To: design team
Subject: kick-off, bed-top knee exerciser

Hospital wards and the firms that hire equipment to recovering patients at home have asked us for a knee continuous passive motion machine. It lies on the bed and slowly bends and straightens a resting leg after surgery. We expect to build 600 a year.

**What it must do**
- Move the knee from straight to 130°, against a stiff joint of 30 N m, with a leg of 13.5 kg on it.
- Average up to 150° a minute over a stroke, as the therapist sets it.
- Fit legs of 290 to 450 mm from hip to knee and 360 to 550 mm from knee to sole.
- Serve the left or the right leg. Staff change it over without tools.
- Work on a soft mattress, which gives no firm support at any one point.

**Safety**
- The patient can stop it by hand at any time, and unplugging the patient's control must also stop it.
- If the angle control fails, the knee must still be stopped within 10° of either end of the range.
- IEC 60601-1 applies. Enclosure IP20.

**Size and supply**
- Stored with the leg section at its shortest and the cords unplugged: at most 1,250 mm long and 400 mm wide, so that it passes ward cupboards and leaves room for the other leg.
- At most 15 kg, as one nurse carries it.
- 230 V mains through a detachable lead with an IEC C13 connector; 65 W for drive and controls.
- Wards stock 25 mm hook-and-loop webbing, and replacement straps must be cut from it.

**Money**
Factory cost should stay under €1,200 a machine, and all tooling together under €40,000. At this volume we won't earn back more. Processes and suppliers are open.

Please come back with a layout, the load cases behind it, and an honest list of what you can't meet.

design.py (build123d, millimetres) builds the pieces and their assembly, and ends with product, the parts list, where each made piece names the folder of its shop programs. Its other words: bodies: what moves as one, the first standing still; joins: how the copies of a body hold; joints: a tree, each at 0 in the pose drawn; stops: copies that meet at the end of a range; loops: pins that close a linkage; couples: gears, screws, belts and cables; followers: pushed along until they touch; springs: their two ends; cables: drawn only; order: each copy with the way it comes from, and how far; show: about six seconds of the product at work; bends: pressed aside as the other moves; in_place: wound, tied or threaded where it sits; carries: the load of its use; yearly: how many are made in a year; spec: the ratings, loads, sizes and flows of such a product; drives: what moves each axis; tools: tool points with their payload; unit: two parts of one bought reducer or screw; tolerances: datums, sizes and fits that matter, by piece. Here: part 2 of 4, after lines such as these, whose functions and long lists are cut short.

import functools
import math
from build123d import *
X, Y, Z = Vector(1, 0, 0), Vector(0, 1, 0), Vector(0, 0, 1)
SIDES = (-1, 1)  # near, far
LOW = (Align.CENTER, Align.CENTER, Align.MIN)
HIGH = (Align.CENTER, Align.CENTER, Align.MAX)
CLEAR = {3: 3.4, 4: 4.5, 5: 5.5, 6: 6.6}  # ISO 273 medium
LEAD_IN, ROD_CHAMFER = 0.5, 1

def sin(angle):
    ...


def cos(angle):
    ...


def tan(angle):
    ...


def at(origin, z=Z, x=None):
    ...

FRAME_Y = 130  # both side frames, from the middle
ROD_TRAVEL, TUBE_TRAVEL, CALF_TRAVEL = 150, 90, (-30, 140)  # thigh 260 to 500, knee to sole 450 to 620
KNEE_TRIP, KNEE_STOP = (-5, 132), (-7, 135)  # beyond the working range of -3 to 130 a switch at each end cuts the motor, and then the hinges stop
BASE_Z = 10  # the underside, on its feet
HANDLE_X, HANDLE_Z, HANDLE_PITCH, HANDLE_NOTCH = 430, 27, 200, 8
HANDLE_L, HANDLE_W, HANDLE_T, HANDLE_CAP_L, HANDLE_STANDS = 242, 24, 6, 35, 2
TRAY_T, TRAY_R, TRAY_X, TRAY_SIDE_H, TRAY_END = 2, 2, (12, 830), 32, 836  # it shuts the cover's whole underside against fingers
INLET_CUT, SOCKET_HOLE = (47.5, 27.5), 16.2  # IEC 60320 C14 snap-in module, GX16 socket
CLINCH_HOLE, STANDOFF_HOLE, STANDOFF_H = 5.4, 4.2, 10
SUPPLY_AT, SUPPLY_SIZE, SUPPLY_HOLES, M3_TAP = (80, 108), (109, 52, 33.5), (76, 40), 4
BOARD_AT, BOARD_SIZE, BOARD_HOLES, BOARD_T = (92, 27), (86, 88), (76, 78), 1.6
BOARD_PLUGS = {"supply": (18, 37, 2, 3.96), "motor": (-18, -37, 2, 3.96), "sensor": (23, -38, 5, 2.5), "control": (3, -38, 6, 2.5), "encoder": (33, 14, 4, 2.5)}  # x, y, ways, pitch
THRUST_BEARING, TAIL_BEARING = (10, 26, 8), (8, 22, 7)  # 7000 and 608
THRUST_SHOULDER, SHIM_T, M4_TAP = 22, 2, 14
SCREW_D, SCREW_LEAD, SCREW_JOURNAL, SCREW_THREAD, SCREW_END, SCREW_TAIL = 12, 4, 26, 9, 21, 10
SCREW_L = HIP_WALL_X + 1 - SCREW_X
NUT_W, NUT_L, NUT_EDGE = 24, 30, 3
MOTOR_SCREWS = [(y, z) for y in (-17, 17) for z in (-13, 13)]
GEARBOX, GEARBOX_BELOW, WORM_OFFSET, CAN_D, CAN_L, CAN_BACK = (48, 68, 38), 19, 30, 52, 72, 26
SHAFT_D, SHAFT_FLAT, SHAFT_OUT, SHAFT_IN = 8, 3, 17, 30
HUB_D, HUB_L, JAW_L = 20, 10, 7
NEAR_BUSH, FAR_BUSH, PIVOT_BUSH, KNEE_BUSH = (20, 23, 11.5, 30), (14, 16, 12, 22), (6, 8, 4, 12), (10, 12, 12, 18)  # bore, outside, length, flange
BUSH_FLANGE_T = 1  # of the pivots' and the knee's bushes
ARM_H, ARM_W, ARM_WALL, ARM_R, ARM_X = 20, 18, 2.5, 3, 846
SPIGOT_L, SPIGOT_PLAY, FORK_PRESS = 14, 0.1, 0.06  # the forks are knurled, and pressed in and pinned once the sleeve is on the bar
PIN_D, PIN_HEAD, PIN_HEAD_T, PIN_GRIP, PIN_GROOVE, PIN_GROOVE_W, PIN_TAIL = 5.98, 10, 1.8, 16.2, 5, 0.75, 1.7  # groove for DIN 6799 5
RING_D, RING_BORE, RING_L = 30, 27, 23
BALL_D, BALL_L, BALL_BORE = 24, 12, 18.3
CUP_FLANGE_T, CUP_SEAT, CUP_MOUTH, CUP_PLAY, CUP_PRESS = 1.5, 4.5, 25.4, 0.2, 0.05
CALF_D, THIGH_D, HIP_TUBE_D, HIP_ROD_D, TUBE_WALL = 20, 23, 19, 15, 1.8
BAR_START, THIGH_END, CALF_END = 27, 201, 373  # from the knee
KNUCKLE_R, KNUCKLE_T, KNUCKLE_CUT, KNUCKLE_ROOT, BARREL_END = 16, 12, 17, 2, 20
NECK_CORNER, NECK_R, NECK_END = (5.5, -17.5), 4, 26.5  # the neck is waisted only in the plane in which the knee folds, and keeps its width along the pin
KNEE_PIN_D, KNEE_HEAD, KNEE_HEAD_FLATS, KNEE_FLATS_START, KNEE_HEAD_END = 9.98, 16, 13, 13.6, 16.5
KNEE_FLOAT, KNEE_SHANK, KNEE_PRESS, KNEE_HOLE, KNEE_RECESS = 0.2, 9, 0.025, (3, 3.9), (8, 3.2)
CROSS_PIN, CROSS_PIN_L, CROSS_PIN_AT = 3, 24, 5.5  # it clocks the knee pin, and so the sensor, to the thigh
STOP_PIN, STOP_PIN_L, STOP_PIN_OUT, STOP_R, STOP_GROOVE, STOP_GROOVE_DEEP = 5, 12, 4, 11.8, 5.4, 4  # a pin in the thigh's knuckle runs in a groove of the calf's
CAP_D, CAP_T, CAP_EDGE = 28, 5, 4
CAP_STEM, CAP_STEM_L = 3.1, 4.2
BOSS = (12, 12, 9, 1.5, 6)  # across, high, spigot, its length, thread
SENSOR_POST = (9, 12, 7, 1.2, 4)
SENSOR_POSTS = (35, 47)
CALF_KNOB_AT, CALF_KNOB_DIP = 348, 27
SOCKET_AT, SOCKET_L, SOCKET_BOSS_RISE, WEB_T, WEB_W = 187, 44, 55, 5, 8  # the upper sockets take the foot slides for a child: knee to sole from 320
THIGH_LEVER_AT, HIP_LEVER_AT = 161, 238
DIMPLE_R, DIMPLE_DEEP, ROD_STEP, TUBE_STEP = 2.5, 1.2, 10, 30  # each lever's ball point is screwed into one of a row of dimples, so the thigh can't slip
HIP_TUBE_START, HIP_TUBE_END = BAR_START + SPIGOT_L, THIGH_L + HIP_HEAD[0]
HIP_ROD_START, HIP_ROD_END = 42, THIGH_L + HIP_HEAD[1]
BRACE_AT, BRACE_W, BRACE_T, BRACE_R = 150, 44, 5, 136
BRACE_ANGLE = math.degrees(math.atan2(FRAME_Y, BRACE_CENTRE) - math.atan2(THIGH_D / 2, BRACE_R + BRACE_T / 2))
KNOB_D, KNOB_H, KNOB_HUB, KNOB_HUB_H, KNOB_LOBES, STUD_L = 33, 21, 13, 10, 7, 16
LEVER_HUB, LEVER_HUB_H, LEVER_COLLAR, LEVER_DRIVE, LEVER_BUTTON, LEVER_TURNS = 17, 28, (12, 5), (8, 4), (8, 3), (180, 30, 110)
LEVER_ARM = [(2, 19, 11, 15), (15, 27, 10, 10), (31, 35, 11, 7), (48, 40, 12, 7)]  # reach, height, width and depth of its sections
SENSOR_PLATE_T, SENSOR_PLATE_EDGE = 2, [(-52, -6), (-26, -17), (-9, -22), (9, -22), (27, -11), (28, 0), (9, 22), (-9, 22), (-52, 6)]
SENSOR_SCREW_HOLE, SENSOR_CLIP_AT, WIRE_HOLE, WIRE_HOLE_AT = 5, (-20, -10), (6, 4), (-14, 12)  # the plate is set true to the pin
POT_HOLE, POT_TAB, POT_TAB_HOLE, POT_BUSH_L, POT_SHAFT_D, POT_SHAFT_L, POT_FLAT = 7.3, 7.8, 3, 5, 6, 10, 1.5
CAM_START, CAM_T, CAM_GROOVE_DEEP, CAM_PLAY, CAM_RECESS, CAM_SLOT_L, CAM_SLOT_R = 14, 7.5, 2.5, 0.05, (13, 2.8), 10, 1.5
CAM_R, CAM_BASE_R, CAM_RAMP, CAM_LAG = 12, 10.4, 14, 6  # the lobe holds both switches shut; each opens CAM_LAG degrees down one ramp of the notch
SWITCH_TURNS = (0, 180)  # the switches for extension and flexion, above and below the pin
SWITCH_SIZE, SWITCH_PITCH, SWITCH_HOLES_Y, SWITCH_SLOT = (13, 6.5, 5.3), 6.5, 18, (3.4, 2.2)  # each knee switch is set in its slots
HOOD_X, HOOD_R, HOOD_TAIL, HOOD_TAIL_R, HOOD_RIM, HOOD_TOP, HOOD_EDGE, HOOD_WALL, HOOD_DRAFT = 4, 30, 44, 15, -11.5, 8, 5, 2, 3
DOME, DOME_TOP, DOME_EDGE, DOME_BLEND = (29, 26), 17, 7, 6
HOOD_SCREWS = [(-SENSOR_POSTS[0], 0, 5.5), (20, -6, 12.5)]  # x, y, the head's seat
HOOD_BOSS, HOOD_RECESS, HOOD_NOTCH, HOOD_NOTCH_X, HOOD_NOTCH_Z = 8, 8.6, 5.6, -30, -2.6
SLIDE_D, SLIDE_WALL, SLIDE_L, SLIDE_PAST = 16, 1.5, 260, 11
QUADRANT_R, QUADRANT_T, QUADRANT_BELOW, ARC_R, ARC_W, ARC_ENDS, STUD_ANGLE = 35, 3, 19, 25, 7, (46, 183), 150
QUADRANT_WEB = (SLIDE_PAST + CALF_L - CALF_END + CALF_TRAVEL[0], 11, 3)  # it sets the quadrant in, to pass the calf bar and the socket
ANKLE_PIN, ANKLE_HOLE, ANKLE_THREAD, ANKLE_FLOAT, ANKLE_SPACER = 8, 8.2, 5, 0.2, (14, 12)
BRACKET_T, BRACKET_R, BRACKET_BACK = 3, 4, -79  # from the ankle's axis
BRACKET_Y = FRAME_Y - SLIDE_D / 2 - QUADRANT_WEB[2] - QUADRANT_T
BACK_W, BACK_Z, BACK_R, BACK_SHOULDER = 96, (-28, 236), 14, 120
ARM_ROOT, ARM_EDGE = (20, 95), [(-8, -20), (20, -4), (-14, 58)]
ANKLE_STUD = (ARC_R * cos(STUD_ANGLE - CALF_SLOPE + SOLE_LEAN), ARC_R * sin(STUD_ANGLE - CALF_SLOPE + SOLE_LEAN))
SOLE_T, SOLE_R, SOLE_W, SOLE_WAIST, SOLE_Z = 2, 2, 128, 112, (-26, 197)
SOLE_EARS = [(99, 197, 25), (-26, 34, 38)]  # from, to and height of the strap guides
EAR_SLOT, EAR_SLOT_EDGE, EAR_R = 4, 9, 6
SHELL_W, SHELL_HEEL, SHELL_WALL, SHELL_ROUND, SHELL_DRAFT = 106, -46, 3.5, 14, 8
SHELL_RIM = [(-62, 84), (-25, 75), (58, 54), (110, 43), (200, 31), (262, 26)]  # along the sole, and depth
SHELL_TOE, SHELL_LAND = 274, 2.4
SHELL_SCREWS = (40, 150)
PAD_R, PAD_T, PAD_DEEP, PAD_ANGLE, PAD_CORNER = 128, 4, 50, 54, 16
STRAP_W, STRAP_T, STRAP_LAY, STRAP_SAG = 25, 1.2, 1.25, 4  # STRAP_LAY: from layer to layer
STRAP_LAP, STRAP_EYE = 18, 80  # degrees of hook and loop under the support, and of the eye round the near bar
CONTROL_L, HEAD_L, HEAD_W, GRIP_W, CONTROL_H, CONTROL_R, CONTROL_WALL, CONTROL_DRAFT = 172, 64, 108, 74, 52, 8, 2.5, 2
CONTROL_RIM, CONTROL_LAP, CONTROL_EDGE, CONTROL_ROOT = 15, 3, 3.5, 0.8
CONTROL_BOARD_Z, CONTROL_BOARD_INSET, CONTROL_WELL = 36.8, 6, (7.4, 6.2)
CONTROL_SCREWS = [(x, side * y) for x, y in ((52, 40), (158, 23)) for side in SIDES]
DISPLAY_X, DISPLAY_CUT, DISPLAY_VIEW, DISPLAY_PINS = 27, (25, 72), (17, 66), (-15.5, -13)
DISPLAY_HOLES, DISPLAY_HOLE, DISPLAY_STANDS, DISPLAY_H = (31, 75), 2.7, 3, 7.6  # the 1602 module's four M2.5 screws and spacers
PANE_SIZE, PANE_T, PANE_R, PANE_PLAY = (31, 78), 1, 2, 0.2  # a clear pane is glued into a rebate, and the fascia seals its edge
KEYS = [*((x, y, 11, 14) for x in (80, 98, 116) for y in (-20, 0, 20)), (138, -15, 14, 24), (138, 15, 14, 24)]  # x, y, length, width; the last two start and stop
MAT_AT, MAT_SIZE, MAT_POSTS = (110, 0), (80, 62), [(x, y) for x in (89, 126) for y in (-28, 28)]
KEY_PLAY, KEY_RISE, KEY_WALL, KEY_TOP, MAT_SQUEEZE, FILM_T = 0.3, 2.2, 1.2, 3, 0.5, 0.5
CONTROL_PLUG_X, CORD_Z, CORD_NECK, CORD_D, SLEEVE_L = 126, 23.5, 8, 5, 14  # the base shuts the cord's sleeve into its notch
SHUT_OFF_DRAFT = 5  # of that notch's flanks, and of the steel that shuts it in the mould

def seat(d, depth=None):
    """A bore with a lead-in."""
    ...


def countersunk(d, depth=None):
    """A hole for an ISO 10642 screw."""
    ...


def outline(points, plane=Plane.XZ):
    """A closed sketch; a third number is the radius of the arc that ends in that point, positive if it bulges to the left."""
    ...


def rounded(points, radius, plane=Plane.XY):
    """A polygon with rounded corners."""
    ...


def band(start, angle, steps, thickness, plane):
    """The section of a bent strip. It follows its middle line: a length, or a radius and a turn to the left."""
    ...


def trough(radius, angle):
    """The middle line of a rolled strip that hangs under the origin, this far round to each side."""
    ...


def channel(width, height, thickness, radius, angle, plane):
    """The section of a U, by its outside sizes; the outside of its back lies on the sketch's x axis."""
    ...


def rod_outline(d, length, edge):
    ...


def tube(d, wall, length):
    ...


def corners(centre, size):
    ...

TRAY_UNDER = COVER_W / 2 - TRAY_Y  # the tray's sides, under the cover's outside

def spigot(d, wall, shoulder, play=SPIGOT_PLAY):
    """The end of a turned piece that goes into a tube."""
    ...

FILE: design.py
CUP_L, CUP_R, CUP_SPHERE = RING_L / 2 + CUP_FLANGE_T, (RING_BORE + CUP_PRESS) / 2, (BALL_D + CUP_PLAY) / 2
CUP_OUTSIDE = [(RING_D / 2 - 0.4, CUP_L), (RING_D / 2, CUP_L - 0.4), (RING_D / 2, RING_L / 2), (CUP_R, RING_L / 2), (CUP_R, LEAD_IN), (CUP_R - LEAD_IN, 0)]
CUP_INSIDE = [(CUP_SPHERE, 0), (math.sqrt(CUP_SPHERE**2 - CUP_SEAT**2), CUP_SEAT, -CUP_SPHERE), (CUP_MOUTH / 2, CUP_L)]


def make_sleeve_cup():
    """Half of the ball's seat; its mouth lets the bar rock."""
    with BuildPart() as cup:
        revolve(outline(CUP_OUTSIDE + CUP_INSIDE), Axis.Z)
    return cup.part


BALL_END = math.sqrt(BALL_D**2 - BALL_L**2) / 2
BALL_OUTSIDE = [(BALL_END, BALL_L / 2), (BALL_END, -BALL_L / 2, BALL_D / 2)]
BALL_INSIDE = [(BALL_BORE / 2 + LEAD_IN, -BALL_L / 2), (BALL_BORE / 2, LEAD_IN - BALL_L / 2), (BALL_BORE / 2, BALL_L / 2 - LEAD_IN), (BALL_BORE / 2 + LEAD_IN, BALL_L / 2)]


def make_sleeve_ball():
    with BuildPart() as ball:
        revolve(outline(BALL_OUTSIDE + BALL_INSIDE), Axis.Z)
    return ball.part


def knuckle_outline(bar_d):
    """A ball on a barrel."""
    r = THIGH_D / 2
    return [(0, KNUCKLE_R), (KNUCKLE_R, 0, KNUCKLE_R), (r, -math.sqrt(KNUCKLE_R**2 - r**2), KNUCKLE_R), (r, -BARREL_END), *spigot(bar_d, TUBE_WALL, BAR_START)]


def neck_flank(bar_d):
    """One side of the neck, seen along the pin: from beside the ball in to its corner, and out past the bar."""
    corner = Vector(NECK_CORNER)
    return [corner + Vector(1, 1) * (KNUCKLE_R / 2), corner, corner + (Vector(bar_d / 2, -NECK_END) - corner) * 1.2]


def knuckle(bar_d):
    """Half of a knee hinge: a slice of a ball on the side of +x, with its shank going down."""
    revolve(outline(knuckle_outline(bar_d)), Axis.Z)
    with BuildSketch(Plane.XZ) as cheek, Locations((BUSH_FLANGE_T / 2, -KNUCKLE_CUT)):
        RectangleRounded(2 * KNUCKLE_R, 3 * KNUCKLE_R, KNUCKLE_ROOT, align=(Align.MAX, Align.MIN))
    extrude(cheek.sketch, 2 * KNUCKLE_R, both=True, mode=Mode.SUBTRACT)
    with Locations((KNUCKLE_T, 0, 0)):
        Box(KNUCKLE_R, 2 * KNUCKLE_R, 2 * KNUCKLE_R, align=(Align.MIN, Align.CENTER, Align.CENTER), mode=Mode.SUBTRACT)
    with BuildSketch(Plane.YZ) as neck:
        Polygon(*neck_flank(bar_d), align=None)
        fillet(neck.vertices().sort_by(Axis.X)[0], NECK_R)
        mirror(about=Plane.YZ)
    extrude(neck.sketch, KNUCKLE_R, both=True, mode=Mode.SUBTRACT)


def stop_groove(side):
    """The stop pin's way across the calf knuckle's cheek."""
    play = math.degrees((STOP_GROOVE - STOP_PIN) / 2 / STOP_R)
    start, end = sorted((90 + side * (KNEE_STOP[0] + play), 90 + side * (KNEE_STOP[1] - play)))
    with BuildSketch() as groove:
        SlotArc(CenterArc((0, 0), STOP_R, start, end - start, mode=Mode.PRIVATE), STOP_GROOVE)
    return Plane.YZ.offset(BUSH_FLANGE_T / 2) * groove.sketch


def make_calf_knuckle(side):
    with BuildPart() as half:
        knuckle(CALF_D)
        with Locations(at((BUSH_FLANGE_T / 2, 0, 0), -X)):
            seat(KNEE_BUSH[1])
        extrude(stop_groove(side), STOP_GROOVE_DEEP, dir=X, mode=Mode.SUBTRACT)
    return half.part


def make_thigh_knuckle():
    with BuildPart() as half:
        knuckle(THIGH_D)
        with Locations(at((BUSH_FLANGE_T / 2, 0, 0), -X)):
            Hole(KNEE_SHANK / 2)
        with Locations(at((BUSH_FLANGE_T / 2, 0, -STOP_R), -X)):
            Hole((STOP_PIN - KNEE_PRESS) / 2)
        with Locations(at((CROSS_PIN_AT, 0, 0), Y)):
            Hole((CROSS_PIN - KNEE_PRESS) / 2)
    return half.part


KNEE_SEAT, KNEE_TIP, KNEE_SHANK_R = -BUSH_FLANGE_T / 2, LEAD_IN - KNUCKLE_T, (KNEE_SHANK + KNEE_PRESS) / 2
KNEE_PIN_OUTLINE = [
    (0, KNEE_HEAD_END), (KNEE_HEAD / 2 - LEAD_IN, KNEE_HEAD_END), (KNEE_HEAD / 2, KNEE_HEAD_END - LEAD_IN), (KNEE_HEAD / 2, KNUCKLE_T + KNEE_FLOAT),
    (KNEE_PIN_D / 2, KNUCKLE_T + KNEE_FLOAT), (KNEE_PIN_D / 2, KNEE_SEAT), (KNEE_SHANK_R, KNEE_SEAT),
    (KNEE_SHANK_R, KNEE_TIP + LEAD_IN), (KNEE_SHANK_R - LEAD_IN, KNEE_TIP), (0, KNEE_TIP),
]


def make_knee_pin():
    """It is pressed into the thigh's knuckle up to its shoulder, and pinned. The near one turns the sensor's cam by the flats of its head."""
    with BuildPart() as pin:
        revolve(outline(KNEE_PIN_OUTLINE), Axis.Z)
        with Locations(at((0, 0, KNEE_TIP), -Z)):
            Hole(KNEE_HOLE[0] / 2, KNEE_HOLE[1])
        with Locations((0, 0, KNEE_HEAD_END)):
            Hole(KNEE_RECESS[0] / 2, KNEE_RECESS[1])
        with Locations(*[(side * (KNEE_HEAD_FLATS + KNEE_HEAD) / 2, 0, KNEE_FLATS_START) for side in SIDES]):
            Box(KNEE_HEAD, KNEE_HEAD, KNEE_HEAD, align=LOW, mode=Mode.SUBTRACT)
        with Locations(at((0, 0, -CROSS_PIN_AT), Y)):
            Hole(CROSS_PIN / 2)
    return pin.part


CAP_FACE = [(0, CAP_T), (CAP_D / 2 - CAP_EDGE, CAP_T), (CAP_D / 2, CAP_T - CAP_EDGE, CAP_EDGE)]
CAP_BACK = [(CAP_D / 2, 0), (CAP_STEM / 2, 0), (CAP_STEM / 2, LEAD_IN - CAP_STEM_L), (CAP_STEM / 2 - LEAD_IN, -CAP_STEM_L), (0, -CAP_STEM_L)]


def make_knee_cap():
    with BuildPart() as cap:
        revolve(outline(CAP_FACE + CAP_BACK), Axis.Z)
    return cap.part


def boss_outline(d, high, pilot, pilot_l, thread):
    r = (pilot - SPIGOT_PLAY) / 2
    return [(0, high), (d / 2 - LEAD_IN, high), (d / 2, high - LEAD_IN), (d / 2, 0), (r, 0), (r, 0.3 - pilot_l), (r - 0.3, -pilot_l), (0, -pilot_l)]


def make_boss(sizes):
    """A tapped boss that is welded into a hole in a tube's wall."""
    with BuildPart() as boss:
        revolve(outline(boss_outline(*sizes)), Axis.Z)
        Hole(sizes[-1] / 2)
    return boss.part


def make_frame_tube(d, length, holes):
    """A tube along z; holes for bosses: across, how far along, and the angle from x."""
    with BuildPart() as bar:
        tube(d, TUBE_WALL, length)
        for hole, z, angle in holes:
            with Locations(at((0, 0, z), Vector(cos(angle), sin(angle), 0))):
                Cylinder(hole / 2, d, align=LOW, mode=Mode.SUBTRACT)
    return bar.part


NEAR_CALF_BAR = (CALF_D, CALF_END - BAR_START, [(BOSS[2], CALF_KNOB_AT - BAR_START, -CALF_KNOB_DIP), *((SENSOR_POST[2], s - BAR_START, 0) for s in SENSOR_POSTS)])
FAR_CALF_BAR = (CALF_D, CALF_END - BAR_START, [(BOSS[2], CALF_KNOB_AT - BAR_START, CALF_KNOB_DIP)])
THIGH_BAR = (THIGH_D, THIGH_END - BAR_START, [(BOSS[2], THIGH_LEVER_AT - BAR_START, 0)])
SOCKET = (CALF_D, SOCKET_L, [(BOSS[2], SOCKET_L / 2, 0)])
HIP_TUBE = (HIP_TUBE_D, HIP_TUBE_END - HIP_TUBE_START, [(BOSS[2], HIP_LEVER_AT - HIP_TUBE_START, 0)])


def make_thigh_bar():
    """The hip tube plugs into its open end."""
    with BuildPart() as bar:
        add(make_frame_tube(*THIGH_BAR))
        chamfer(bar.faces().sort_by(Axis.Z)[-1].edges(), LEAD_IN)
    return bar.part


TUBE_DIMPLES = [THIGH_LEVER_AT - HIP_TUBE_START - out for out in range(0, TUBE_TRAVEL + 1, TUBE_STEP)]
ROD_DIMPLES = [HIP_LEVER_AT - HIP_ROD_START - out for out in range(0, ROD_TRAVEL + 1, ROD_STEP)]


def dimples(d, row):
    with Locations(*[(d / 2 + DIMPLE_R - DIMPLE_DEEP, 0, z) for z in row]):
        Sphere(DIMPLE_R, mode=Mode.SUBTRACT)


def make_hip_tube():
    with BuildPart() as outer:
        add(make_frame_tube(*HIP_TUBE))
        chamfer(outer.faces().sort_by(Axis.Z)[0].outer_wire().edges(), LEAD_IN)
        dimples(HIP_TUBE_D, TUBE_DIMPLES)
    return outer.part


def make_hip_rod():
    with BuildPart() as rod:
        revolve(outline(rod_outline(HIP_ROD_D, HIP_ROD_END - HIP_ROD_START, ROD_CHAMFER)), Axis.Z)
        dimples(HIP_ROD_D, ROD_DIMPLES)
    return rod.part


def make_socket_web():
    with BuildPart() as web:
        Box(SOCKET_L, WEB_W, WEB_T, align=LOW)
    return web.part


def make_thigh_brace():
    """It is rolled about x."""
    with BuildPart() as brace:
        extrude(band(*trough(BRACE_R + BRACE_T / 2, BRACE_ANGLE), BRACE_T, Plane.YZ), BRACE_W, dir=X)
    return brace.part


# ================================================================ knee sensor
def drop_outline(r, tail, tail_r, plane=Plane.XY):
    """A circle and a smaller one at -x, joined by their tangents."""
    a = math.degrees(math.acos((tail_r - r) / tail))
    c, s = cos(a), sin(a)
    return outline([(r * c, -r * s), (r, 0, -r), (r * c, r * s, -r), (tail_r * c - tail, tail_r * s), (tail_r * c - tail, -tail_r * s, -tail_r)], plane)


SWITCH_HOLES = [(side * SWITCH_PITCH / 2, SWITCH_HOLES_Y) for side in SIDES]
SWITCH_SCREWS = [(Rot(0, 0, turn) * Pos(hole)).position for turn in SWITCH_TURNS for hole in SWITCH_HOLES]


def make_sensor_plate():
    with BuildPart() as plate:
        extrude(rounded(SENSOR_PLATE_EDGE, 5), -SENSOR_PLATE_T)
        Hole(POT_HOLE / 2)
        with Locations((0, POT_TAB)):
            Hole(POT_TAB_HOLE / 2)
        with Locations(*[(-s, 0) for s in SENSOR_POSTS]):
            Hole(SENSOR_SCREW_HOLE / 2)
        with Locations(WIRE_HOLE_AT):
            Hole(WIRE_HOLE[0] / 2)
        with Locations(SENSOR_CLIP_AT):
            Hole(2)  # M4 clinch stud
        with Locations(HOOD_SCREWS[1][:2]):
            Hole(CLINCH_HOLE / 2)
        with BuildSketch(), Locations(*SWITCH_SCREWS):
            SlotOverall(*SWITCH_SLOT, rotation=90)
        extrude(amount=-SENSOR_PLATE_T, mode=Mode.SUBTRACT)
    return plate.part


def cam_outline():
    """x runs along the thigh. The one notch comes to the upper switch past full extension, and to the lower one past full flexion."""
    start, end = 90 + SWITCH_TURNS[0] + KNEE_TRIP[0] + CAM_LAG, 90 + SWITCH_TURNS[1] + KNEE_TRIP[1] - CAM_LAG
    run = [(CAM_R, start, 0), (CAM_R, (start + end) / 2, -CAM_R), (CAM_R, end, -CAM_R), (CAM_BASE_R, end + CAM_RAMP, 0), (CAM_BASE_R, start - CAM_RAMP, -CAM_BASE_R)]
    return outline([(r * cos(a), r * sin(a), *([arc] if arc else [])) for r, a, arc in run], Plane.XY)


CAM_SLOT_Y, CAM_SLOT_W = (POT_FLAT - POT_SHAFT_D / 2) / 2, POT_FLAT + POT_SHAFT_D / 2


def make_sensor_cam():
    """Its side toward the knee pin lies on z = 0."""
    with BuildPart() as cam:
        extrude(cam_outline(), CAM_T, dir=Z)
        Box(KNEE_HEAD_FLATS + CAM_PLAY, 2 * CAM_R, CAM_GROOVE_DEEP, align=LOW, mode=Mode.SUBTRACT)
        with Locations((0, 0, CAM_T)):
            Hole(CAM_RECESS[0] / 2, CAM_RECESS[1])
        with BuildSketch(), Locations((0, CAM_SLOT_Y)):
            RectangleRounded(CAM_SLOT_L, CAM_SLOT_W, CAM_SLOT_R)
        extrude(amount=CAM_T, mode=Mode.SUBTRACT)
    return cam.part


def hood_body(wall):
    """The sensor cover's outer shape, or the room in it."""
    with BuildPart() as hood:
        extrude(drop_outline(HOOD_R - wall, HOOD_TAIL, HOOD_TAIL_R - wall, Plane.XY.offset(HOOD_RIM)), HOOD_TOP - wall - HOOD_RIM, dir=Z, taper=HOOD_DRAFT)
        fillet(hood.faces().sort_by(Axis.Z)[-1].edges(), HOOD_EDGE - wall)
    with BuildPart() as dome:
        for z, less in ((0, 0), (DOME_TOP - wall, 2)):
            with BuildSketch(Plane.XY.offset(z)):
                Ellipse(DOME[0] - wall - less, DOME[1] - wall - less)
        loft()
        fillet(dome.faces().sort_by(Axis.Z)[-1].edges(), DOME_EDGE - wall)
        add(hood.part)
        fillet([e for e in dome.edges().filter_by(GeomType.BSPLINE) if HOOD_TOP - HOOD_EDGE < e.center().Z < HOOD_TOP - wall + 0.01], DOME_BLEND + wall)
    with BuildPart() as body:
        with Locations((HOOD_X, 0)):
            add(dome.part)
    return body.part


def on_hood(x, z):
    """A place on the sensor cover's lower flank, facing out."""
    lean, r = math.degrees(math.asin((HOOD_R - HOOD_TAIL_R) / HOOD_TAIL)), HOOD_R - (z - HOOD_RIM) * tan(HOOD_DRAFT)
    return at((x, -(r + (x - HOOD_X) * sin(lean)) / cos(lean), z), (-sin(lean), -cos(lean), tan(HOOD_DRAFT)), (cos(lean), -sin(lean), 0))

def make_sensor_cover():
    with BuildPart() as cover:
        add(hood_body(0))
        add(hood_body(HOOD_WALL), mode=Mode.SUBTRACT)
        for x, y, head in HOOD_SCREWS:
            with Locations((x, y, 0)):
                Cone(HOOD_BOSS / 2, HOOD_BOSS / 2 + 0.3, head, align=LOW)
            with Locations((x, y, head - HOOD_WALL)):
                Cone(HOOD_RECESS / 2 + 1.5, HOOD_RECESS / 2 + 1.8, DOME_TOP, align=LOW)
        add(hood_body(0), mode=Mode.INTERSECT)
        with Locations(*HOOD_SCREWS):
            Cone(HOOD_RECESS / 2, HOOD_RECESS / 2 + 0.4, DOME_TOP, align=LOW, mode=Mode.SUBTRACT)
            Cone(CLEAR[4] / 2 + 0.2, CLEAR[4] / 2, DOME_TOP, align=HIGH, mode=Mode.SUBTRACT)
        with BuildSketch(Plane.XZ.offset(HOOD_TAIL_R)):  # the lead leaves here
            with Locations((HOOD_NOTCH_X, HOOD_RIM)):
                Trapezoid(HOOD_NOTCH + 1, HOOD_NOTCH_Z - HOOD_RIM, 87, align=(Align.CENTER, Align.MIN))
        extrude(amount=HOOD_R - HOOD_TAIL_R, mode=Mode.SUBTRACT)
    return cover.part


# ================================================================ foot
def make_foot_slide():
    with BuildPart() as slide:
        tube(SLIDE_D, SLIDE_WALL, SLIDE_L)
        chamfer(slide.faces().sort_by(Axis.Z)[-1].outer_wire().edges(), LEAD_IN)
    return slide.part


def make_quadrant():
    with BuildPart() as quadrant:
        with BuildSketch() as plate:
            Circle(QUADRANT_R)
            with Locations((0, -QUADRANT_BELOW)):
                Rectangle(2 * QUADRANT_R, QUADRANT_R, align=(Align.CENTER, Align.MAX), mode=Mode.SUBTRACT)
            fillet(plate.vertices().group_by(Axis.Y)[0], 10)
            SlotArc(CenterArc((0, 0), ARC_R, ARC_ENDS[0], ARC_ENDS[1] - ARC_ENDS[0], mode=Mode.PRIVATE), ARC_W, mode=Mode.SUBTRACT)
            Circle(ANKLE_THREAD / 2, mode=Mode.SUBTRACT)  # M5
        extrude(amount=QUADRANT_T / 2, both=True)
    return quadrant.part


def make_quadrant_web():
    """The ankle's axis is z; the knee lies toward x."""
    with BuildPart() as web:
        with Locations((-SLIDE_PAST, 0)):
            Box(*QUADRANT_WEB, align=(Align.MIN, Align.CENTER, Align.CENTER))
        Hole(CLEAR[ANKLE_THREAD] / 2)
    return web.part


def bracket_back():
    """The foot bracket's back between its bends; y across, z along the sole."""
    edge = BRACKET_Y - BRACKET_R - BRACKET_T
    half = [(BACK_W / 2, BACK_Z[0]), (edge - 4, ARM_ROOT[0]), (edge, ARM_ROOT[0]), (edge, ARM_ROOT[1]), (edge - 4, ARM_ROOT[1]), (BACK_W / 2, BACK_SHOULDER), (BACK_W / 2, BACK_Z[1])]
    with BuildSketch() as back:
        Polygon(*half, *((-y, z) for y, z in half[::-1]), align=None)
        fillet([v for v in back.vertices() if abs(v.X) < BACK_W / 2 + 1], BACK_R)
    return back.sketch


def bracket_arm():
    """One arm of the foot bracket beyond its bend, about the ankle's axis."""
    root = BRACKET_BACK + BRACKET_R + BRACKET_T
    with BuildSketch() as arm:
        Polygon((root, ARM_ROOT[0]), (root + 4, ARM_ROOT[0]), *ARM_EDGE, (root + 4, ARM_ROOT[1]), (root, ARM_ROOT[1]), align=None)
        fillet([v for v in arm.vertices() if v.X > root + 5], BACK_R)
        Circle(ANKLE_HOLE / 2, mode=Mode.SUBTRACT)
        with Locations(ANKLE_STUD):
            Circle(3, mode=Mode.SUBTRACT)  # M6 clinch stud
    return arm.sketch


def make_foot_bracket():
    with BuildPart() as bracket:
        extrude(channel(2 * BRACKET_Y, BRACKET_R + BRACKET_T + 1, BRACKET_T, BRACKET_R, 90, Plane((BRACKET_BACK, 0, ARM_ROOT[0]), -Y, Z)), ARM_ROOT[1] - ARM_ROOT[0], dir=Z)
        extrude(Plane.YZ.offset(BRACKET_BACK) * bracket_back(), BRACKET_T, dir=X)
        for side in SIDES:
            extrude(Plane.XZ.offset(-side * BRACKET_Y) * bracket_arm(), BRACKET_T, dir=Y * -side)
        with Locations(*[at((BRACKET_BACK, 0, z), -X) for z in SHELL_SCREWS]):
            Hole(CLINCH_HOLE / 2, BRACKET_T + 1)
    return bracket.part


def make_sole_plate():
    """It lies on z = 0, x along the sole; its ears guide the foot's straps."""
    with BuildPart() as plate:
        with Locations((sum(SOLE_Z) / 2, 0)):
            Box(SOLE_Z[1] - SOLE_Z[0], SOLE_WAIST, SOLE_T, align=LOW)
        for start, end, high in SOLE_EARS:
            extrude(channel(SOLE_W, high, SOLE_T, SOLE_R, 90, Plane.YZ.offset(start)), end - start, dir=X)
            fillet([e for e in plate.edges().filter_by(Axis.Y) if abs(e.center().Z - high) < 0.01], EAR_R)
            with BuildSketch(Plane.XZ):
                with Locations(((start + end) / 2, high - EAR_SLOT_EDGE)):
                    SlotOverall(end - start - 2 * EAR_SLOT_EDGE, EAR_SLOT)
            extrude(amount=SOLE_W, both=True, mode=Mode.SUBTRACT)
        with Locations(*[(x, 0) for x in SHELL_SCREWS]):
            Hole(CLEAR[4] / 2)
    return plate.part


def shell_body(wall):
    """The foot shell's outer shape, or the room in it, before its rim is cut."""
    r, centre, far = SHELL_W / 2 - wall, SHELL_HEEL + SHELL_W / 2, SHELL_TOE + 3 * SHELL_ROUND
    r += wall * tan(SHELL_DRAFT)
    with BuildPart() as body:
        plan = outline([(far, -r), (centre, -r), (centre - r, 0, r), (centre, r, r), (far, r)], Plane.XY.offset(wall))
        extrude(plan, SHELL_RIM[0][1] + 10, dir=Z, taper=-SHELL_DRAFT)
        fillet([e for e in body.faces().sort_by(Axis.Z)[0].edges() if e.center().X < SHELL_TOE], SHELL_ROUND - wall)
    return body.part


def shell_side(reach):
    """All that lies under the foot shell's rim, and this far round it."""
    with BuildPart() as side:
        with BuildSketch(Plane.XZ) as view:
            with BuildLine():
                Spline(*SHELL_RIM)
                toe = [(SHELL_TOE - 3, SHELL_RIM[-1][1]), (SHELL_TOE, SHELL_LAND), (SHELL_TOE, 0), (SHELL_TOE + reach, 0)]
                Polyline(SHELL_RIM[-1], *toe, (SHELL_TOE + reach, -reach), (SHELL_RIM[0][0] - reach, -reach), (SHELL_RIM[0][0] - reach, SHELL_RIM[0][1]), SHELL_RIM[0])
            make_face()
            fillet(view.vertices().sort_by_distance((*toe[0], 0))[0], EAR_R)
        extrude(amount=SHELL_W / 2 + 2 * reach, both=True)
    return side.part


def make_foot_shell():
    with BuildPart() as shell:
        add(shell_body(0))
        add(shell_body(SHELL_WALL), mode=Mode.SUBTRACT)
        add(shell_side(30), mode=Mode.INTERSECT)
        with Locations(*[(x, 0, SHELL_WALL) for x in SHELL_SCREWS]):
            countersunk(4)
    return shell.part


# ================================================================ leg supports
PAD_CENTRE = PAD_R - PAD_DEEP  # above the bars


def make_leg_support(length):
    """A trough about x."""
    with BuildPart() as pad:
        extrude(band(*trough(PAD_R - PAD_T / 2, PAD_ANGLE), PAD_T, Plane.YZ), length, dir=X)
        fillet([e for e in pad.edges() if abs(e.length - PAD_T) < 0.01], PAD_CORNER)
    return pad.part


def strap_path(bar_d, tail):
    """A strap runs under the support, round each bar and back under itself; a near end that is left over hangs down."""
    first, second, loop = PAD_R + STRAP_T / 2, PAD_R + STRAP_T / 2 + STRAP_LAY, (bar_d + STRAP_T) / 2
    far, to_bar = math.hypot(FRAME_Y, PAD_CENTRE), math.degrees(math.atan2(FRAME_Y, PAD_CENTRE))
    leaves, returns = to_bar - math.degrees(math.acos((first + loop) / far)), to_bar - math.degrees(math.acos((second - loop) / far))
    out, back = math.sqrt(far**2 - (first + loop) ** 2), math.sqrt(far**2 - (second - loop) ** 2)
    wrap, end = 180 + leaves - returns, returns - STRAP_LAP
    steps = [(second, STRAP_LAP), back, (loop, wrap), out, (first, -2 * leaves), out]
    if tail:
        rise = (2 * loop - STRAP_LAY - (loop + STRAP_SAG) * (1 - cos(STRAP_EYE))) / sin(STRAP_EYE)
        steps += [(loop, 180 + STRAP_EYE), rise, (STRAP_SAG, -STRAP_EYE), tail[0], (STRAP_SAG, leaves - 90), tail[1]]
    else:
        steps += [(loop, wrap), back, (second, returns + end - 2)]
    return (second * sin(end), -second * cos(end)), end, steps


def make_strap(bar_d, tail):
    with BuildPart() as strap:
        extrude(band(*strap_path(bar_d, tail), STRAP_T, Plane.YZ), STRAP_W / 2, both=True)
    return strap.part


# ================================================================ hand control
def control_outline(inset, z):
    """The wide head and the grip."""
    head, grip = HEAD_W / 2 - inset, GRIP_W / 2 - inset
    step, flare = HEAD_L - inset * tan(22.5), (HEAD_W - GRIP_W) / 2
    half = [(inset, head), (step, head), (step + flare, grip), (CONTROL_L - inset, grip)]
    with BuildSketch(Plane.XY.offset(z)) as sketch:
        Polygon(*((x, -y) for x, y in half), *half[::-1], align=None)
        hollow = [v for v in sketch.vertices() if abs(v.X - step - flare) < 0.01]
        fillet([v for v in sketch.vertices() if v not in hollow], CONTROL_R + 2 - inset)
        fillet([v for v in sketch.vertices() if abs(v.X - step - flare) < 0.01], CONTROL_R + inset)
    return sketch.sketch


def control_body(inset, start, end, edge):
    """A half of the case from its open side to its closed one."""
    with BuildPart() as half:
        extrude(control_outline(inset, start), abs(end - start), dir=Z * (end - start), taper=CONTROL_DRAFT)
        fillet(half.faces().sort_by(Axis.Z)[-1 if end > start else 0].edges(), edge)
    return half.part


CONTROL_CEILING, CONTROL_BOARD_TOP = CONTROL_H - CONTROL_WALL, CONTROL_BOARD_Z + BOARD_T


def key_windows(z, play):
    with BuildSketch(Plane.XY.offset(z)) as windows:
        for x, y, length, width in KEYS:
            with Locations((x, y)):
                RectangleRounded(length + 2 * play, width + 2 * play, 2.5 + play)
    return windows.sketch


def roots(half, z):
    """Where the screw posts meet the floor."""
    return [wire.edges()[0] for face in half.faces().filter_by(Plane.XY) if abs(face.center().Z - z) < 0.01 for wire in face.inner_wires()]


DISPLAY_SCREWS = corners((DISPLAY_X, 0), DISPLAY_HOLES)


def pane_outline(play):
    with BuildSketch(Plane.XY.offset(CONTROL_H - PANE_T)) as pane, Locations((DISPLAY_X, 0)):
        RectangleRounded(PANE_SIZE[0] + 2 * play, PANE_SIZE[1] + 2 * play, PANE_R + play)
    return pane.sketch


def make_display_window():
    with BuildPart() as pane:
        extrude(pane_outline(0), PANE_T)
    return pane.part


def cord_notch():
    """It opens toward the rim, in the grip's end wall."""
    r = CORD_NECK / 2
    mouth = r + (CORD_Z - CONTROL_RIM) * tan(SHUT_OFF_DRAFT)
    return outline([(mouth, CONTROL_RIM), (-mouth, CONTROL_RIM), (-r, CORD_Z), (0, CORD_Z + r, r), (r, CORD_Z, r)], Plane.YZ.offset(CONTROL_L))


def make_control_top():
    with BuildPart() as top:
        add(control_body(0, CONTROL_RIM, CONTROL_H, CONTROL_EDGE))
        add(control_body(CONTROL_WALL, CONTROL_RIM, CONTROL_CEILING, 1), mode=Mode.SUBTRACT)
        with Locations(*[(x, y, CONTROL_BOARD_TOP) for x, y in CONTROL_SCREWS]):
            Cone(3, 3.25, CONTROL_CEILING - CONTROL_BOARD_TOP, align=LOW)
            Cone(1.15, 1.05, CONTROL_CEILING - CONTROL_BOARD_TOP - 1, align=LOW, mode=Mode.SUBTRACT)
        fillet(roots(top, CONTROL_CEILING), CONTROL_ROOT)
        extrude(key_windows(CONTROL_CEILING, KEY_PLAY), CONTROL_WALL, mode=Mode.SUBTRACT)
        with Locations((DISPLAY_X, 0, CONTROL_CEILING)):
            Box(*DISPLAY_CUT, CONTROL_WALL, align=LOW, mode=Mode.SUBTRACT)
        extrude(pane_outline(PANE_PLAY), PANE_T, mode=Mode.SUBTRACT)
        extrude(cord_notch(), 2 * CONTROL_WALL, dir=-X, mode=Mode.SUBTRACT)
    return top.part


CONTROL_BASE_INSET, CONTROL_SCREW_SEAT = CONTROL_WALL + 0.3, CONTROL_BOARD_Z - 2


def make_control_base():
    with BuildPart() as base:
        add(control_body(CONTROL_BASE_INSET, CONTROL_RIM + CONTROL_LAP, 0, CONTROL_EDGE))
        add(control_body(CONTROL_BASE_INSET + CONTROL_WALL, CONTROL_RIM + CONTROL_LAP, CONTROL_WALL, 1), mode=Mode.SUBTRACT)
        with Locations(*CONTROL_SCREWS):
            with Locations((0, 0, CONTROL_WALL)):
                Cone(5.6, 5, CONTROL_BOARD_Z - CONTROL_WALL, align=LOW)
            Cone(CONTROL_WELL[0] / 2, CONTROL_WELL[1] / 2, CONTROL_SCREW_SEAT, align=LOW, mode=Mode.SUBTRACT)
            Hole(1.6)
        fillet(roots(base, CONTROL_WALL), CONTROL_ROOT)
    return base.part


def make_keypad():
    """A rubber mat whose hollow keys stand over the board's switches."""
    rise = CONTROL_WALL + FILM_T + KEY_RISE
    with BuildPart() as mat:
        with BuildSketch(Plane.XY.offset(CONTROL_CEILING)):
            with Locations(MAT_AT):
                RectangleRounded(*MAT_SIZE, 3)
        extrude(amount=-KEY_WALL)
        with Locations(*[(x, y, CONTROL_CEILING - KEY_WALL) for x, y in MAT_POSTS]):  # the board presses the mat into the case
            Cone(1.2, 1.6, CONTROL_CEILING - KEY_WALL - CONTROL_BOARD_TOP + MAT_SQUEEZE, align=HIGH)
        extrude(key_windows(CONTROL_CEILING, 0), rise)
        fillet(mat.edges().group_by(Axis.Z)[-1], 0.8)
        extrude(key_windows(CONTROL_CEILING - KEY_WALL, -KEY_WALL), KEY_WALL + rise - KEY_TOP, mode=Mode.SUBTRACT)
    return mat.part


def make_fascia():
    with BuildPart() as film:
        extrude(control_outline(6, CONTROL_H), FILM_T)
        extrude(key_windows(CONTROL_H, KEY_PLAY), FILM_T, mode=Mode.SUBTRACT)
        with Locations((DISPLAY_X, 0, CONTROL_H)):
            Box(*DISPLAY_VIEW, FILM_T, align=LOW, mode=Mode.SUBTRACT)
    return film.part


def make_control_board():
    with BuildPart() as board:
        extrude(control_outline(CONTROL_BOARD_INSET, 0), BOARD_T)
        with Locations(*CONTROL_SCREWS):
            Hole(1.6)
        with Locations(*DISPLAY_SCREWS):
            Hole(DISPLAY_HOLE / 2)
    return board.part


def make_main_board():
    with BuildPart() as board:
        with BuildSketch():
            RectangleRounded(*BOARD_SIZE, 2)
            with Locations(*corners((0, 0), BOARD_HOLES)):
                Circle(1.6, mode=Mode.SUBTRACT)
            for x, y, ways, pitch in (BOARD_PLUGS["supply"], BOARD_PLUGS["motor"]):  # for the pins of JST VH headers
                with Locations((x, y)), GridLocations(pitch, 0, ways, 1):
                    Circle(0.85, mode=Mode.SUBTRACT)
        extrude(amount=BOARD_T)
    return board.part


# ================================================================ standard parts
def hexagon(across, z, height, mode=Mode.ADD):
    with Locations((0, 0, z)):
        for angle in (0, 60, 120):
            Box(across, across * tan(30), height, rotation=(0, 0, angle), align=LOW, mode=mode)


def shank(d, length, start=0):
    return [(d / 2, -start), (d / 2, 0.12 * d - length), (0.38 * d, -length), (0, -length)]


@functools.cache
def make_screw(standard, d, length):
    key = {3: 2, 4: 2.5, 5: 3, 6: 4}.get(d)
    pan = {2: (4, 1.6), 2.5: (5, 2.1), 4: (8, 3.1)}.get(d, (5.6, 2.4))
    head, top = {
        "ISO7380": ([(0.39 * d, 0.55 * d), (0.95 * d, 0.08 * d, 0.85 * d), (0.95 * d, 0)], 0.55 * d),
        "ISO4762": ([(0.75 * d + 0.1, d), (0.75 * d + 0.5, 0.9 * d), (0.75 * d + 0.5, 0)], d),
        "ISO7045": ([(0.3 * pan[0], pan[1]), (pan[0] / 2, 0.4 * pan[1], 0.35 * pan[0]), (pan[0] / 2, 0)], pan[1]),
        "ISO10642": ([(1.12 * d, 0)], 0),
        "ISO4026": ([], 0),
    }[standard]
    with BuildPart() as screw:
        revolve(outline([(0, top), *head, *shank(d, length, 0.62 * d if standard == "ISO10642" else 0)]), Axis.Z)
        if standard == "ISO7045":
            with Locations((0, 0, top)):
                for angle in (0, 90):
                    Box(pan[0] / 2, 0.2 * d, pan[1] / 2, rotation=(0, 0, angle), align=HIGH, mode=Mode.SUBTRACT)
        else:
            hexagon({"ISO4762": d - 1, "ISO4026": d / 2}.get(standard, key), top - 0.45 * d, d, Mode.SUBTRACT)
    return screw.part


@functools.cache
def make_ring(outside, bore, height):
    """Washers, shims, spacers and standoffs."""
    with BuildPart() as ring:
        tube(outside, (outside - bore) / 2, height)
    return ring.part


def make_nut(d, across, height, collar=0):
    with BuildPart() as nut:
        hexagon(across, 0, height)
        if collar:
            with Locations((0, 0, height)):
                Cone(across / 2 - 0.2, across / 2 - 0.7, collar, align=LOW)
        Hole(d / 2)
    return nut.part


def make_clinch_nut():
    with BuildPart() as nut:
        Cylinder(7.9 / 2, 2, align=LOW)
        Cylinder(CLINCH_HOLE / 2, 0.9, align=HIGH)
        Hole(2)
    return nut.part


def make_rod(d, length):
    with BuildPart() as rod:
        revolve(outline(rod_outline(d, length, 0.1 * d)), Axis.Z)
    return rod.part


def make_bearing_ring(bearing, inner):
    bore, outside, width = bearing
    race = bore + 0.32 * (outside - bore)
    with BuildPart() as ring:
        tube(*((race, (race - bore) / 2) if inner else (outside, (outside - race) / 2 - 0.2)), width)
        if not inner:  # the shields lie back from the faces
            with Locations((0, 0, 0), (0, 0, width)):
                Cylinder(outside / 2 - 1.5, 0.6, mode=Mode.SUBTRACT)
    return ring.part


@functools.cache
def make_bush(bush):
    wall = (bush[1] - bush[0]) / 2
    bore, outside, length, flange = (bush[0] / 2 + 0.02, bush[1] / 2, bush[2] - wall, bush[3] / 2)
    with BuildPart() as part:
        revolve(outline([(bore, wall), (flange, wall), (flange, 0), (outside, 0), (outside, 0.6 - length), (outside - 0.35, -length), (bore, -length)]), Axis.Z)
    return part.part


def make_ankle_pin():
    """A shoulder screw; its shoulder seats on z = 0."""
    shoulder, head, head_t = BRACKET_T + ANKLE_FLOAT, 13, 3
    with BuildPart() as pin:
        top = [(0, shoulder + head_t), (head / 2 - LEAD_IN, shoulder + head_t), (head / 2, shoulder + head_t - LEAD_IN), (head / 2, shoulder)]
        revolve(outline([*top, (ANKLE_PIN / 2, shoulder), (ANKLE_PIN / 2, 0), *shank(ANKLE_THREAD, ANKLE_THREAD)]), Axis.Z)
        hexagon(4, shoulder, head_t, Mode.SUBTRACT)
    return pin.part


def make_e_clip():
    with BuildPart() as clip:
        with BuildSketch():
            Circle(5.5)
            Circle(PIN_GROOVE / 2, mode=Mode.SUBTRACT)
            Polygon((0, -2.1), (3, -2.1), (6, -3.5), (6, 3.5), (3, 2.1), (0, 2.1), align=None, mode=Mode.SUBTRACT)
        extrude(amount=0.7)
    return clip.part


def make_circlip():
    with BuildPart() as clip:
        with BuildSketch():
            with Locations((0, 0.3)):
                Circle(5)
            with Locations((0, -4.6)):
                RectangleRounded(6.6, 4, 1)
            Circle(3.8, mode=Mode.SUBTRACT)
            Rectangle(1.8, 8, align=(Align.CENTER, Align.MAX), mode=Mode.SUBTRACT)
            with Locations(*[(side * 2.1, -5.3) for side in SIDES]):
                Circle(0.6, mode=Mode.SUBTRACT)
        extrude(amount=0.8)
    return clip.part


def make_screw_cap():
    """A dome over a button head; its stem is pushed into the key's socket."""
    with BuildPart() as cap:
        revolve(outline([(0, 3.1), (4.8, 0, 5.3), (4, 0), (4, 0.5), (1.6, 2.4, -4.8), (1.28, 2.4), (1.28, 0.8), (0, 0.8)]), Axis.Z)
    return cap.part


FOOT_SEAT = 2.8


def make_rubber_foot():
    with BuildPart() as foot:
        revolve(outline([(2.15, 0), (10, 0), (8.6, 1 - BASE_Z), (7.6, -BASE_Z, 1), (4.5, -BASE_Z), (4.5, -FOOT_SEAT), (2.15, -FOOT_SEAT)]), Axis.Z)
    return foot.part


def make_tube_plug():
    r = SLIDE_D / 2 - SLIDE_WALL + 0.2  # its soft ribs are squeezed in the tube
    with BuildPart() as plug:
        revolve(outline([(0, 3), (SLIDE_D / 2 - 1.2, 3), (SLIDE_D / 2, 1.8, 1.2), (SLIDE_D / 2, 0), (r, 0), (r, -10), (r - 1, -11), (r - 2.4, -11), (r - 2.4, 0), (0, 0)]), Axis.Z)
    return plug.part


def make_arm_plug():
    with BuildPart() as plug:
        with BuildSketch():
            RectangleRounded(ARM_H - 0.4, ARM_W - 0.4, ARM_R)
        extrude(amount=2.5)
        chamfer(plug.edges().group_by(Axis.Z)[-1], 1)
        with BuildSketch():  # its soft ribs are squeezed in the tube
            RectangleRounded(ARM_H - 2 * ARM_WALL + 0.4, ARM_W - 2 * ARM_WALL + 0.4, 2)
            Rectangle(ARM_H - 4 * ARM_WALL, ARM_W - 4 * ARM_WALL, mode=Mode.SUBTRACT)
        extrude(amount=-10)
    return plug.part


def make_knob(stud):
    """A lobed knob that seats on z = 0, with an M6 stud of this length or a tapped bush."""
    with BuildPart() as knob:
        with BuildSketch(Plane.XY.offset(KNOB_HUB_H)) as star:
            Circle(KNOB_D / 2)
            with PolarLocations(KNOB_D / 2 + 4.2, KNOB_LOBES):
                Circle(6, mode=Mode.SUBTRACT)
            fillet(star.vertices(), 2.5)
        extrude(amount=KNOB_H - KNOB_HUB_H)
        fillet(knob.edges().group_by(Axis.Z)[-1], 1.5)
        Cylinder(KNOB_HUB / 2, KNOB_HUB_H, align=LOW)
        with Locations((0, 0, KNOB_H)):
            Hole(KNOB_HUB / 2 - 1, 0.8)
        if stud:
            revolve(outline([(0, 0), *shank(6, stud)]), Axis.Z)
        else:
            Hole(3)
    return knob.part


def make_lever_stud():
    """A button that holds the handle on, the hexagon that the handle grips only while pressed down, as drawn, a collar, and an M6 stud with a ball point. The room under the button, into which a spring lifts the handle, is left out."""
    button, top, collar, high = LEVER_BUTTON[0] / 2, LEVER_HUB_H + LEVER_BUTTON[1], LEVER_COLLAR[0] / 2, LEVER_COLLAR[1]
    with BuildPart() as stud:
        head = [(0, top), (button - 1, top), (button, top - 1, 1), (button, LEVER_HUB_H), (2.5, LEVER_HUB_H), (2.5, high), (collar, high), (collar, 0)]
        revolve(outline([*head, (3, 0), (3, 3 - STUD_L), (DIMPLE_R, DIMPLE_R - STUD_L), (0, -STUD_L, DIMPLE_R)]), Axis.Z)
        hexagon(LEVER_DRIVE[0], high, LEVER_DRIVE[1])
        hexagon(3, top - 2, 2, Mode.SUBTRACT)
    return stud.part


def make_lever_handle():
    with BuildPart() as handle:
        for x, z, wide, high in LEVER_ARM:
            with BuildSketch(Plane.YZ.offset(x)):
                with Locations((0, z)):
                    Ellipse(wide / 2, high / 2)
        loft()
        fillet(handle.edges().group_by(Axis.X)[-1], 1.2)
        revolve(outline([(0, LEVER_HUB_H), (LEVER_HUB / 2 - 2, LEVER_HUB_H), (LEVER_HUB / 2, LEVER_HUB_H - 2, 2), (LEVER_HUB / 2 - 1.5, LEVER_COLLAR[1]), (0, LEVER_COLLAR[1])]), Axis.Z)
        Hole(2.5)
        hexagon(LEVER_DRIVE[0], LEVER_COLLAR[1], LEVER_DRIVE[1], Mode.SUBTRACT)
    return handle.part


def make_handle_strap():
    """It lies along x and bows out along z between its caps."""
    half, z = HANDLE_L / 2 - HANDLE_CAP_L, HANDLE_STANDS + 1
    with BuildPart() as strap:
        side = outline([(-half, z), (half, z, 1000), (half, z + HANDLE_T), (-half, z + HANDLE_T, -600)])
        extrude(side, HANDLE_W / 2 - 1, both=True)
        fillet([e for e in strap.edges() if e.length > half], 1.5)
    return strap.part


def make_handle_cap():
    """Its tapped boss lies on z; the strap comes from -x."""
    outer = (HANDLE_L - HANDLE_PITCH) / 2
    with BuildPart() as cap:
        for x, wide, high in ((outer - HANDLE_CAP_L, HANDLE_W + 2, HANDLE_T + 4), (outer, HANDLE_W - 3, HANDLE_T)):
            with BuildSketch(Plane.YZ.offset(x)):
                with Locations((0, HANDLE_STANDS)):
                    RectangleRounded(wide, high, 2, align=(Align.CENTER, Align.MIN))
        loft()
        with Locations((0, 0, -TRAY_UNDER)):
            Cylinder(HANDLE_NOTCH / 2 - 0.4, TRAY_UNDER + HANDLE_STANDS, align=LOW)
            Cylinder(2, 9.5, align=LOW, mode=Mode.SUBTRACT)
    return cap.part


# ================================================================ bought drive parts
def make_ball_screw():
    end, tail = -SCREW_JOURNAL - SCREW_END, SCREW_L + TAIL_BEARING[2]
    r, journal, shaft = SCREW_D / 2, THRUST_BEARING[0] / 2, SHAFT_D / 2
    with BuildPart() as screw:
        far = [(0, SCREW_L + SCREW_TAIL), (shaft - LEAD_IN, SCREW_L + SCREW_TAIL), (shaft, SCREW_L + SCREW_TAIL - LEAD_IN), (shaft, tail + 0.9), (3.8, tail + 0.9), (3.8, tail), (shaft, tail), (shaft, SCREW_L), (r, SCREW_L)]
        near = [(r, 0), (journal, 0), (journal, -SCREW_JOURNAL), (shaft, -SCREW_JOURNAL), (shaft, end + LEAD_IN), (shaft - LEAD_IN, end), (0, end)]
        revolve(outline(far + near), Axis.Z)
        with Locations((0, SHAFT_FLAT, end)):
            Box(SHAFT_D, SHAFT_D, HUB_L, align=(Align.CENTER, Align.MIN, Align.MIN), mode=Mode.SUBTRACT)
    return screw.part


def make_ball_nut():
    with BuildPart() as nut:
        Box(NUT_W, NUT_W, NUT_L)
        chamfer(nut.edges().filter_by(Axis.Y), NUT_EDGE)
        Hole(SCREW_D / 2 + 0.2)
    return nut.part


MOTOR_LEADS = [(-GEARBOX[0] / 2 - CAN_L + 6 + k * 5, WORM_OFFSET, CAN_D / 2 - CAN_BACK) for k in (0, 1)]
ENCODER_LEAD = (-GEARBOX[0] / 2 - 14, WORM_OFFSET, CAN_D / 2 - CAN_BACK + 3)  # two Hall sensors count the turns of the worm


def make_gear_motor():
    """Its face lies on z = 0, round the output shaft; y is up."""
    with BuildPart() as motor:
        with BuildSketch():
            with Locations((0, -GEARBOX_BELOW)):
                RectangleRounded(*GEARBOX[:2], 5, align=(Align.CENTER, Align.MIN))
        extrude(amount=-GEARBOX[2])
        Cylinder(THRUST_SHOULDER / 2 - 0.02, 3, align=LOW)
        with Locations(at((-GEARBOX[0] / 2, WORM_OFFSET, -CAN_BACK), -X)):
            Cylinder(CAN_D / 2 - 4, 4, align=LOW)
        with Locations(at((-GEARBOX[0] / 2 - 4, WORM_OFFSET, -CAN_BACK), -X)):
            Cylinder(CAN_D / 2, CAN_L - 4, align=LOW)
        fillet(motor.edges().group_by(Axis.X)[0], 2)
        with Locations(*MOTOR_LEADS):
            Box(0.8, 4.8, 8)
        with Locations(ENCODER_LEAD):
            Box(12, 8, 6, align=HIGH)
        Hole(SHAFT_D / 2 + 0.03, SHAFT_IN + 0.5)
        with Locations(*MOTOR_SCREWS):
            Hole(CLEAR[4] / 2)
    return motor.part


def make_motor_shaft():
    with BuildPart() as shaft:
        revolve(outline([(r, z - SHAFT_IN) for r, z in rod_outline(SHAFT_D, SHAFT_IN + SHAFT_OUT, LEAD_IN)]), Axis.Z)
        with Locations((0, SHAFT_FLAT, SHAFT_OUT)):
            Box(SHAFT_D, SHAFT_D, HUB_L, align=(Align.CENTER, Align.MIN, Align.MAX), mode=Mode.SUBTRACT)
    return shaft.part


def jaws(angles):
    with BuildSketch() as sketch:
        for angle in angles:
            Polygon((0, 0), *((HUB_D * cos(angle + a), HUB_D * sin(angle + a)) for a in (-25, 25)), align=None)
        Circle(HUB_D / 2, mode=Mode.INTERSECT)
        Circle(HUB_D / 4, mode=Mode.SUBTRACT)
    return sketch.sketch


def make_coupling_hub(turned):
    with BuildPart() as hub:
        Cylinder(HUB_D / 2, HUB_L, align=HIGH)
        extrude(jaws((turned, turned + 180)), JAW_L - 0.5)
        Hole(SHAFT_D / 2)
        with Locations(at((0, 0, -HUB_L / 2), Y)):
            Cylinder(2, HUB_D, align=LOW, mode=Mode.SUBTRACT)
    return hub.part


def make_spider():
    with BuildPart() as spider:
        Cylinder(HUB_D / 2 - 0.2, JAW_L, align=LOW)
        extrude(jaws((0, 90, 180, 270)), JAW_L, mode=Mode.SUBTRACT)
    return spider.part


# ================================================================ bought electrics
SUPPLY_POTTED, TERMINAL_BLOCK = 87, (11, 24, 24)
SUPPLY_TERMINALS = {name: (end * (SUPPLY_SIZE[0] - TERMINAL_BLOCK[0]) / 2, y, TERMINAL_BLOCK[2]) for name, end, y in (("L", -1, -5), ("N", -1, 5), ("+V", 1, -5), ("-V", 1, 5))}


def make_supply():
    """A potted block between two covered terminal blocks: mains at one end, 24 V at the other."""
    with BuildPart() as supply:
        Box(*SUPPLY_SIZE[:2], 10, align=LOW)
        Box(SUPPLY_POTTED, *SUPPLY_SIZE[1:], align=LOW)
        Box(SUPPLY_SIZE[0], *TERMINAL_BLOCK[1:], align=LOW)
        with Locations(*SUPPLY_TERMINALS.values()):
            Hole(1.6, 6)
        with Locations(*corners((0, 0), SUPPLY_HOLES)):
            Cylinder(1.5, M3_TAP, align=LOW, mode=Mode.SUBTRACT)
    return supply.part


C14_AT, SWITCH_AT, INLET_T, INLET_BEHIND, TAB_L = -13.5, 14, 3, 24, 8
C14_PINS = {"L": (-7, C14_AT - 2), "N": (7, C14_AT - 2), "earth": (0, C14_AT + 2)}
INLET_TABS = {"L": (-4, 10), "N": (4, 10), "earth": C14_PINS["earth"]}  # pins, fuses and switch are linked inside


def c14_outline(inset, z):
    w, h = 12.3 - inset, 8.3 - inset
    return outline([(x, y + C14_AT) for x, y in ((-w, -h), (w, -h), (w, h - 5), (w - 5, h), (5 - w, h), (-w, h - 5))], Plane.XY.offset(z))


def make_inlet():
    with BuildPart() as inlet:
        with BuildSketch():
            RectangleRounded(31, 51.5, 2)
        extrude(amount=INLET_T)
        with BuildSketch():
            RectangleRounded(INLET_CUT[1] - 0.4, INLET_CUT[0] - 0.4, 2.3)
        extrude(amount=-INLET_BEHIND - TAB_L)
        with BuildSketch(Plane.XY.offset(-INLET_BEHIND)):  # a shroud stands round the tabs
            RectangleRounded(INLET_CUT[1] - 3, INLET_CUT[0] - 3, 1)
        extrude(amount=-TAB_L, mode=Mode.SUBTRACT)
        extrude(c14_outline(0, INLET_T), 16.5, dir=-Z, mode=Mode.SUBTRACT)
        with Locations(*[(*pin, INLET_T - 9) for pin in C14_PINS.values()]):
            Box(2, 4, 15)
        with Locations(*[(*tab, -INLET_BEHIND) for tab in INLET_TABS.values()]):
            Box(0.8, 4.8, TAB_L, align=HIGH)
        with Locations((0, SWITCH_AT, INLET_T)):
            Box(19.2, 13, 18, mode=Mode.SUBTRACT)
        with BuildSketch(Plane.XY.offset(INLET_T)):  # the drawer of the two fuses
            Rectangle(24, 8)
            Rectangle(23, 7, mode=Mode.SUBTRACT)
        extrude(amount=-1.5, mode=Mode.SUBTRACT)
        for side in SIDES:
            edge = INLET_CUT[1] / 2
            extrude(outline([(side * (edge - 0.5), -TRAY_T - 0.1), (side * (edge + 1), -TRAY_T - 0.1), (side * (edge - 0.5), -TRAY_T - 7)]), 4, both=True)
    return inlet.part


def make_rocker():
    with BuildPart() as rocker:
        extrude(outline([(-8.8, 4.4), (0, 1.8), (8.8, 1.8), (8.2, -3), (-8.2, -3)]), 6.4, both=True)
    return rocker.part


C13_L = 54


def make_c13():
    with BuildPart() as connector:
        for z, size, r in ((INLET_T, (28, 19), 3), (24, (26, 18), 4), (34, (14, 13), 6), (C13_L, (9, 9), 4.4)):
            with BuildSketch(Plane.XY.offset(z)):
                with Locations((0, C14_AT)):
                    RectangleRounded(*size, r)
        loft(ruled=True)
        extrude(c14_outline(0, INLET_T), 16, dir=-Z)
        with Locations(*[(*pin, INLET_T - 9) for pin in C14_PINS.values()]):
            Box(1.94, 3.94, 16, mode=Mode.SUBTRACT)  # sprung contacts
    return connector.part


PLUG_CORD = (44, 0, -13)


def make_mains_plug():
    """An angled CEE 7/7 plug; its pins point along z."""
    with BuildPart() as plug:
        revolve(outline([(0, 17.5), (17.4, 17.5), (18.4, 16.5), (18.4, 0), (19.5, 0), (19.5, -3), (16, -17), (11, -21, 5), (0, -21)]), Axis.Z)
        with Locations(*[(side * 18.4, 0, 0) for side in SIDES]):
            Box(6.4, 9, 17.5, align=LOW, mode=Mode.SUBTRACT)
        for side in SIDES:
            with Locations((0, side * 9.5, 17.5)):
                Cylinder(2.4, 19, align=LOW)
        fillet(plug.edges().group_by(Axis.Z)[-1], 2)
        with Locations(at((8, 0, PLUG_CORD[2]), X)):
            Cone(7.5, 4.5, PLUG_CORD[0] - 8, align=LOW)
    return plug.part

SOCKET_FRONT, SOCKET_BACK, SOCKET_PIN_R, GX_PLUG_L = 11.5, 12, 3.8, 39
SOCKET_PINS = sorted([(0, 0), *((SOCKET_PIN_R * cos(a), SOCKET_PIN_R * sin(a)) for a in range(0, 360, 72))])  # from the lowest up, in the order of the cores


def make_gx_socket():
    with BuildPart() as socket:
        revolve(outline([(0, 1), (6.6, 1), (6.6, SOCKET_FRONT), (8, SOCKET_FRONT), (8, 0), (9.5, 0), (9.5, -2.5), (8, -2.5), (8, -7.5), (0, -7.5)]), Axis.Z)
        with Locations(*[(*pin, -SOCKET_BACK) for pin in SOCKET_PINS]):
            Cylinder(0.5, 8, align=LOW)
    return socket.part


def make_gx_plug():
    with BuildPart() as plug:
        revolve(outline([(0, GX_PLUG_L), (5.5, GX_PLUG_L), (5.5, 31), (8.5, 28), (8.5, 14.1), (9.5, 14.1), (9.5, 3.5), (8, 3.5), (8, 10.5), (6.45, 10.5), (6.45, 0), (0, 0)]), Axis.Z)
        with Locations((0, 0, GX_PLUG_L - 3.5)):
            Box(17, 5, 5)
    return plug.part


PLUG_H = 14
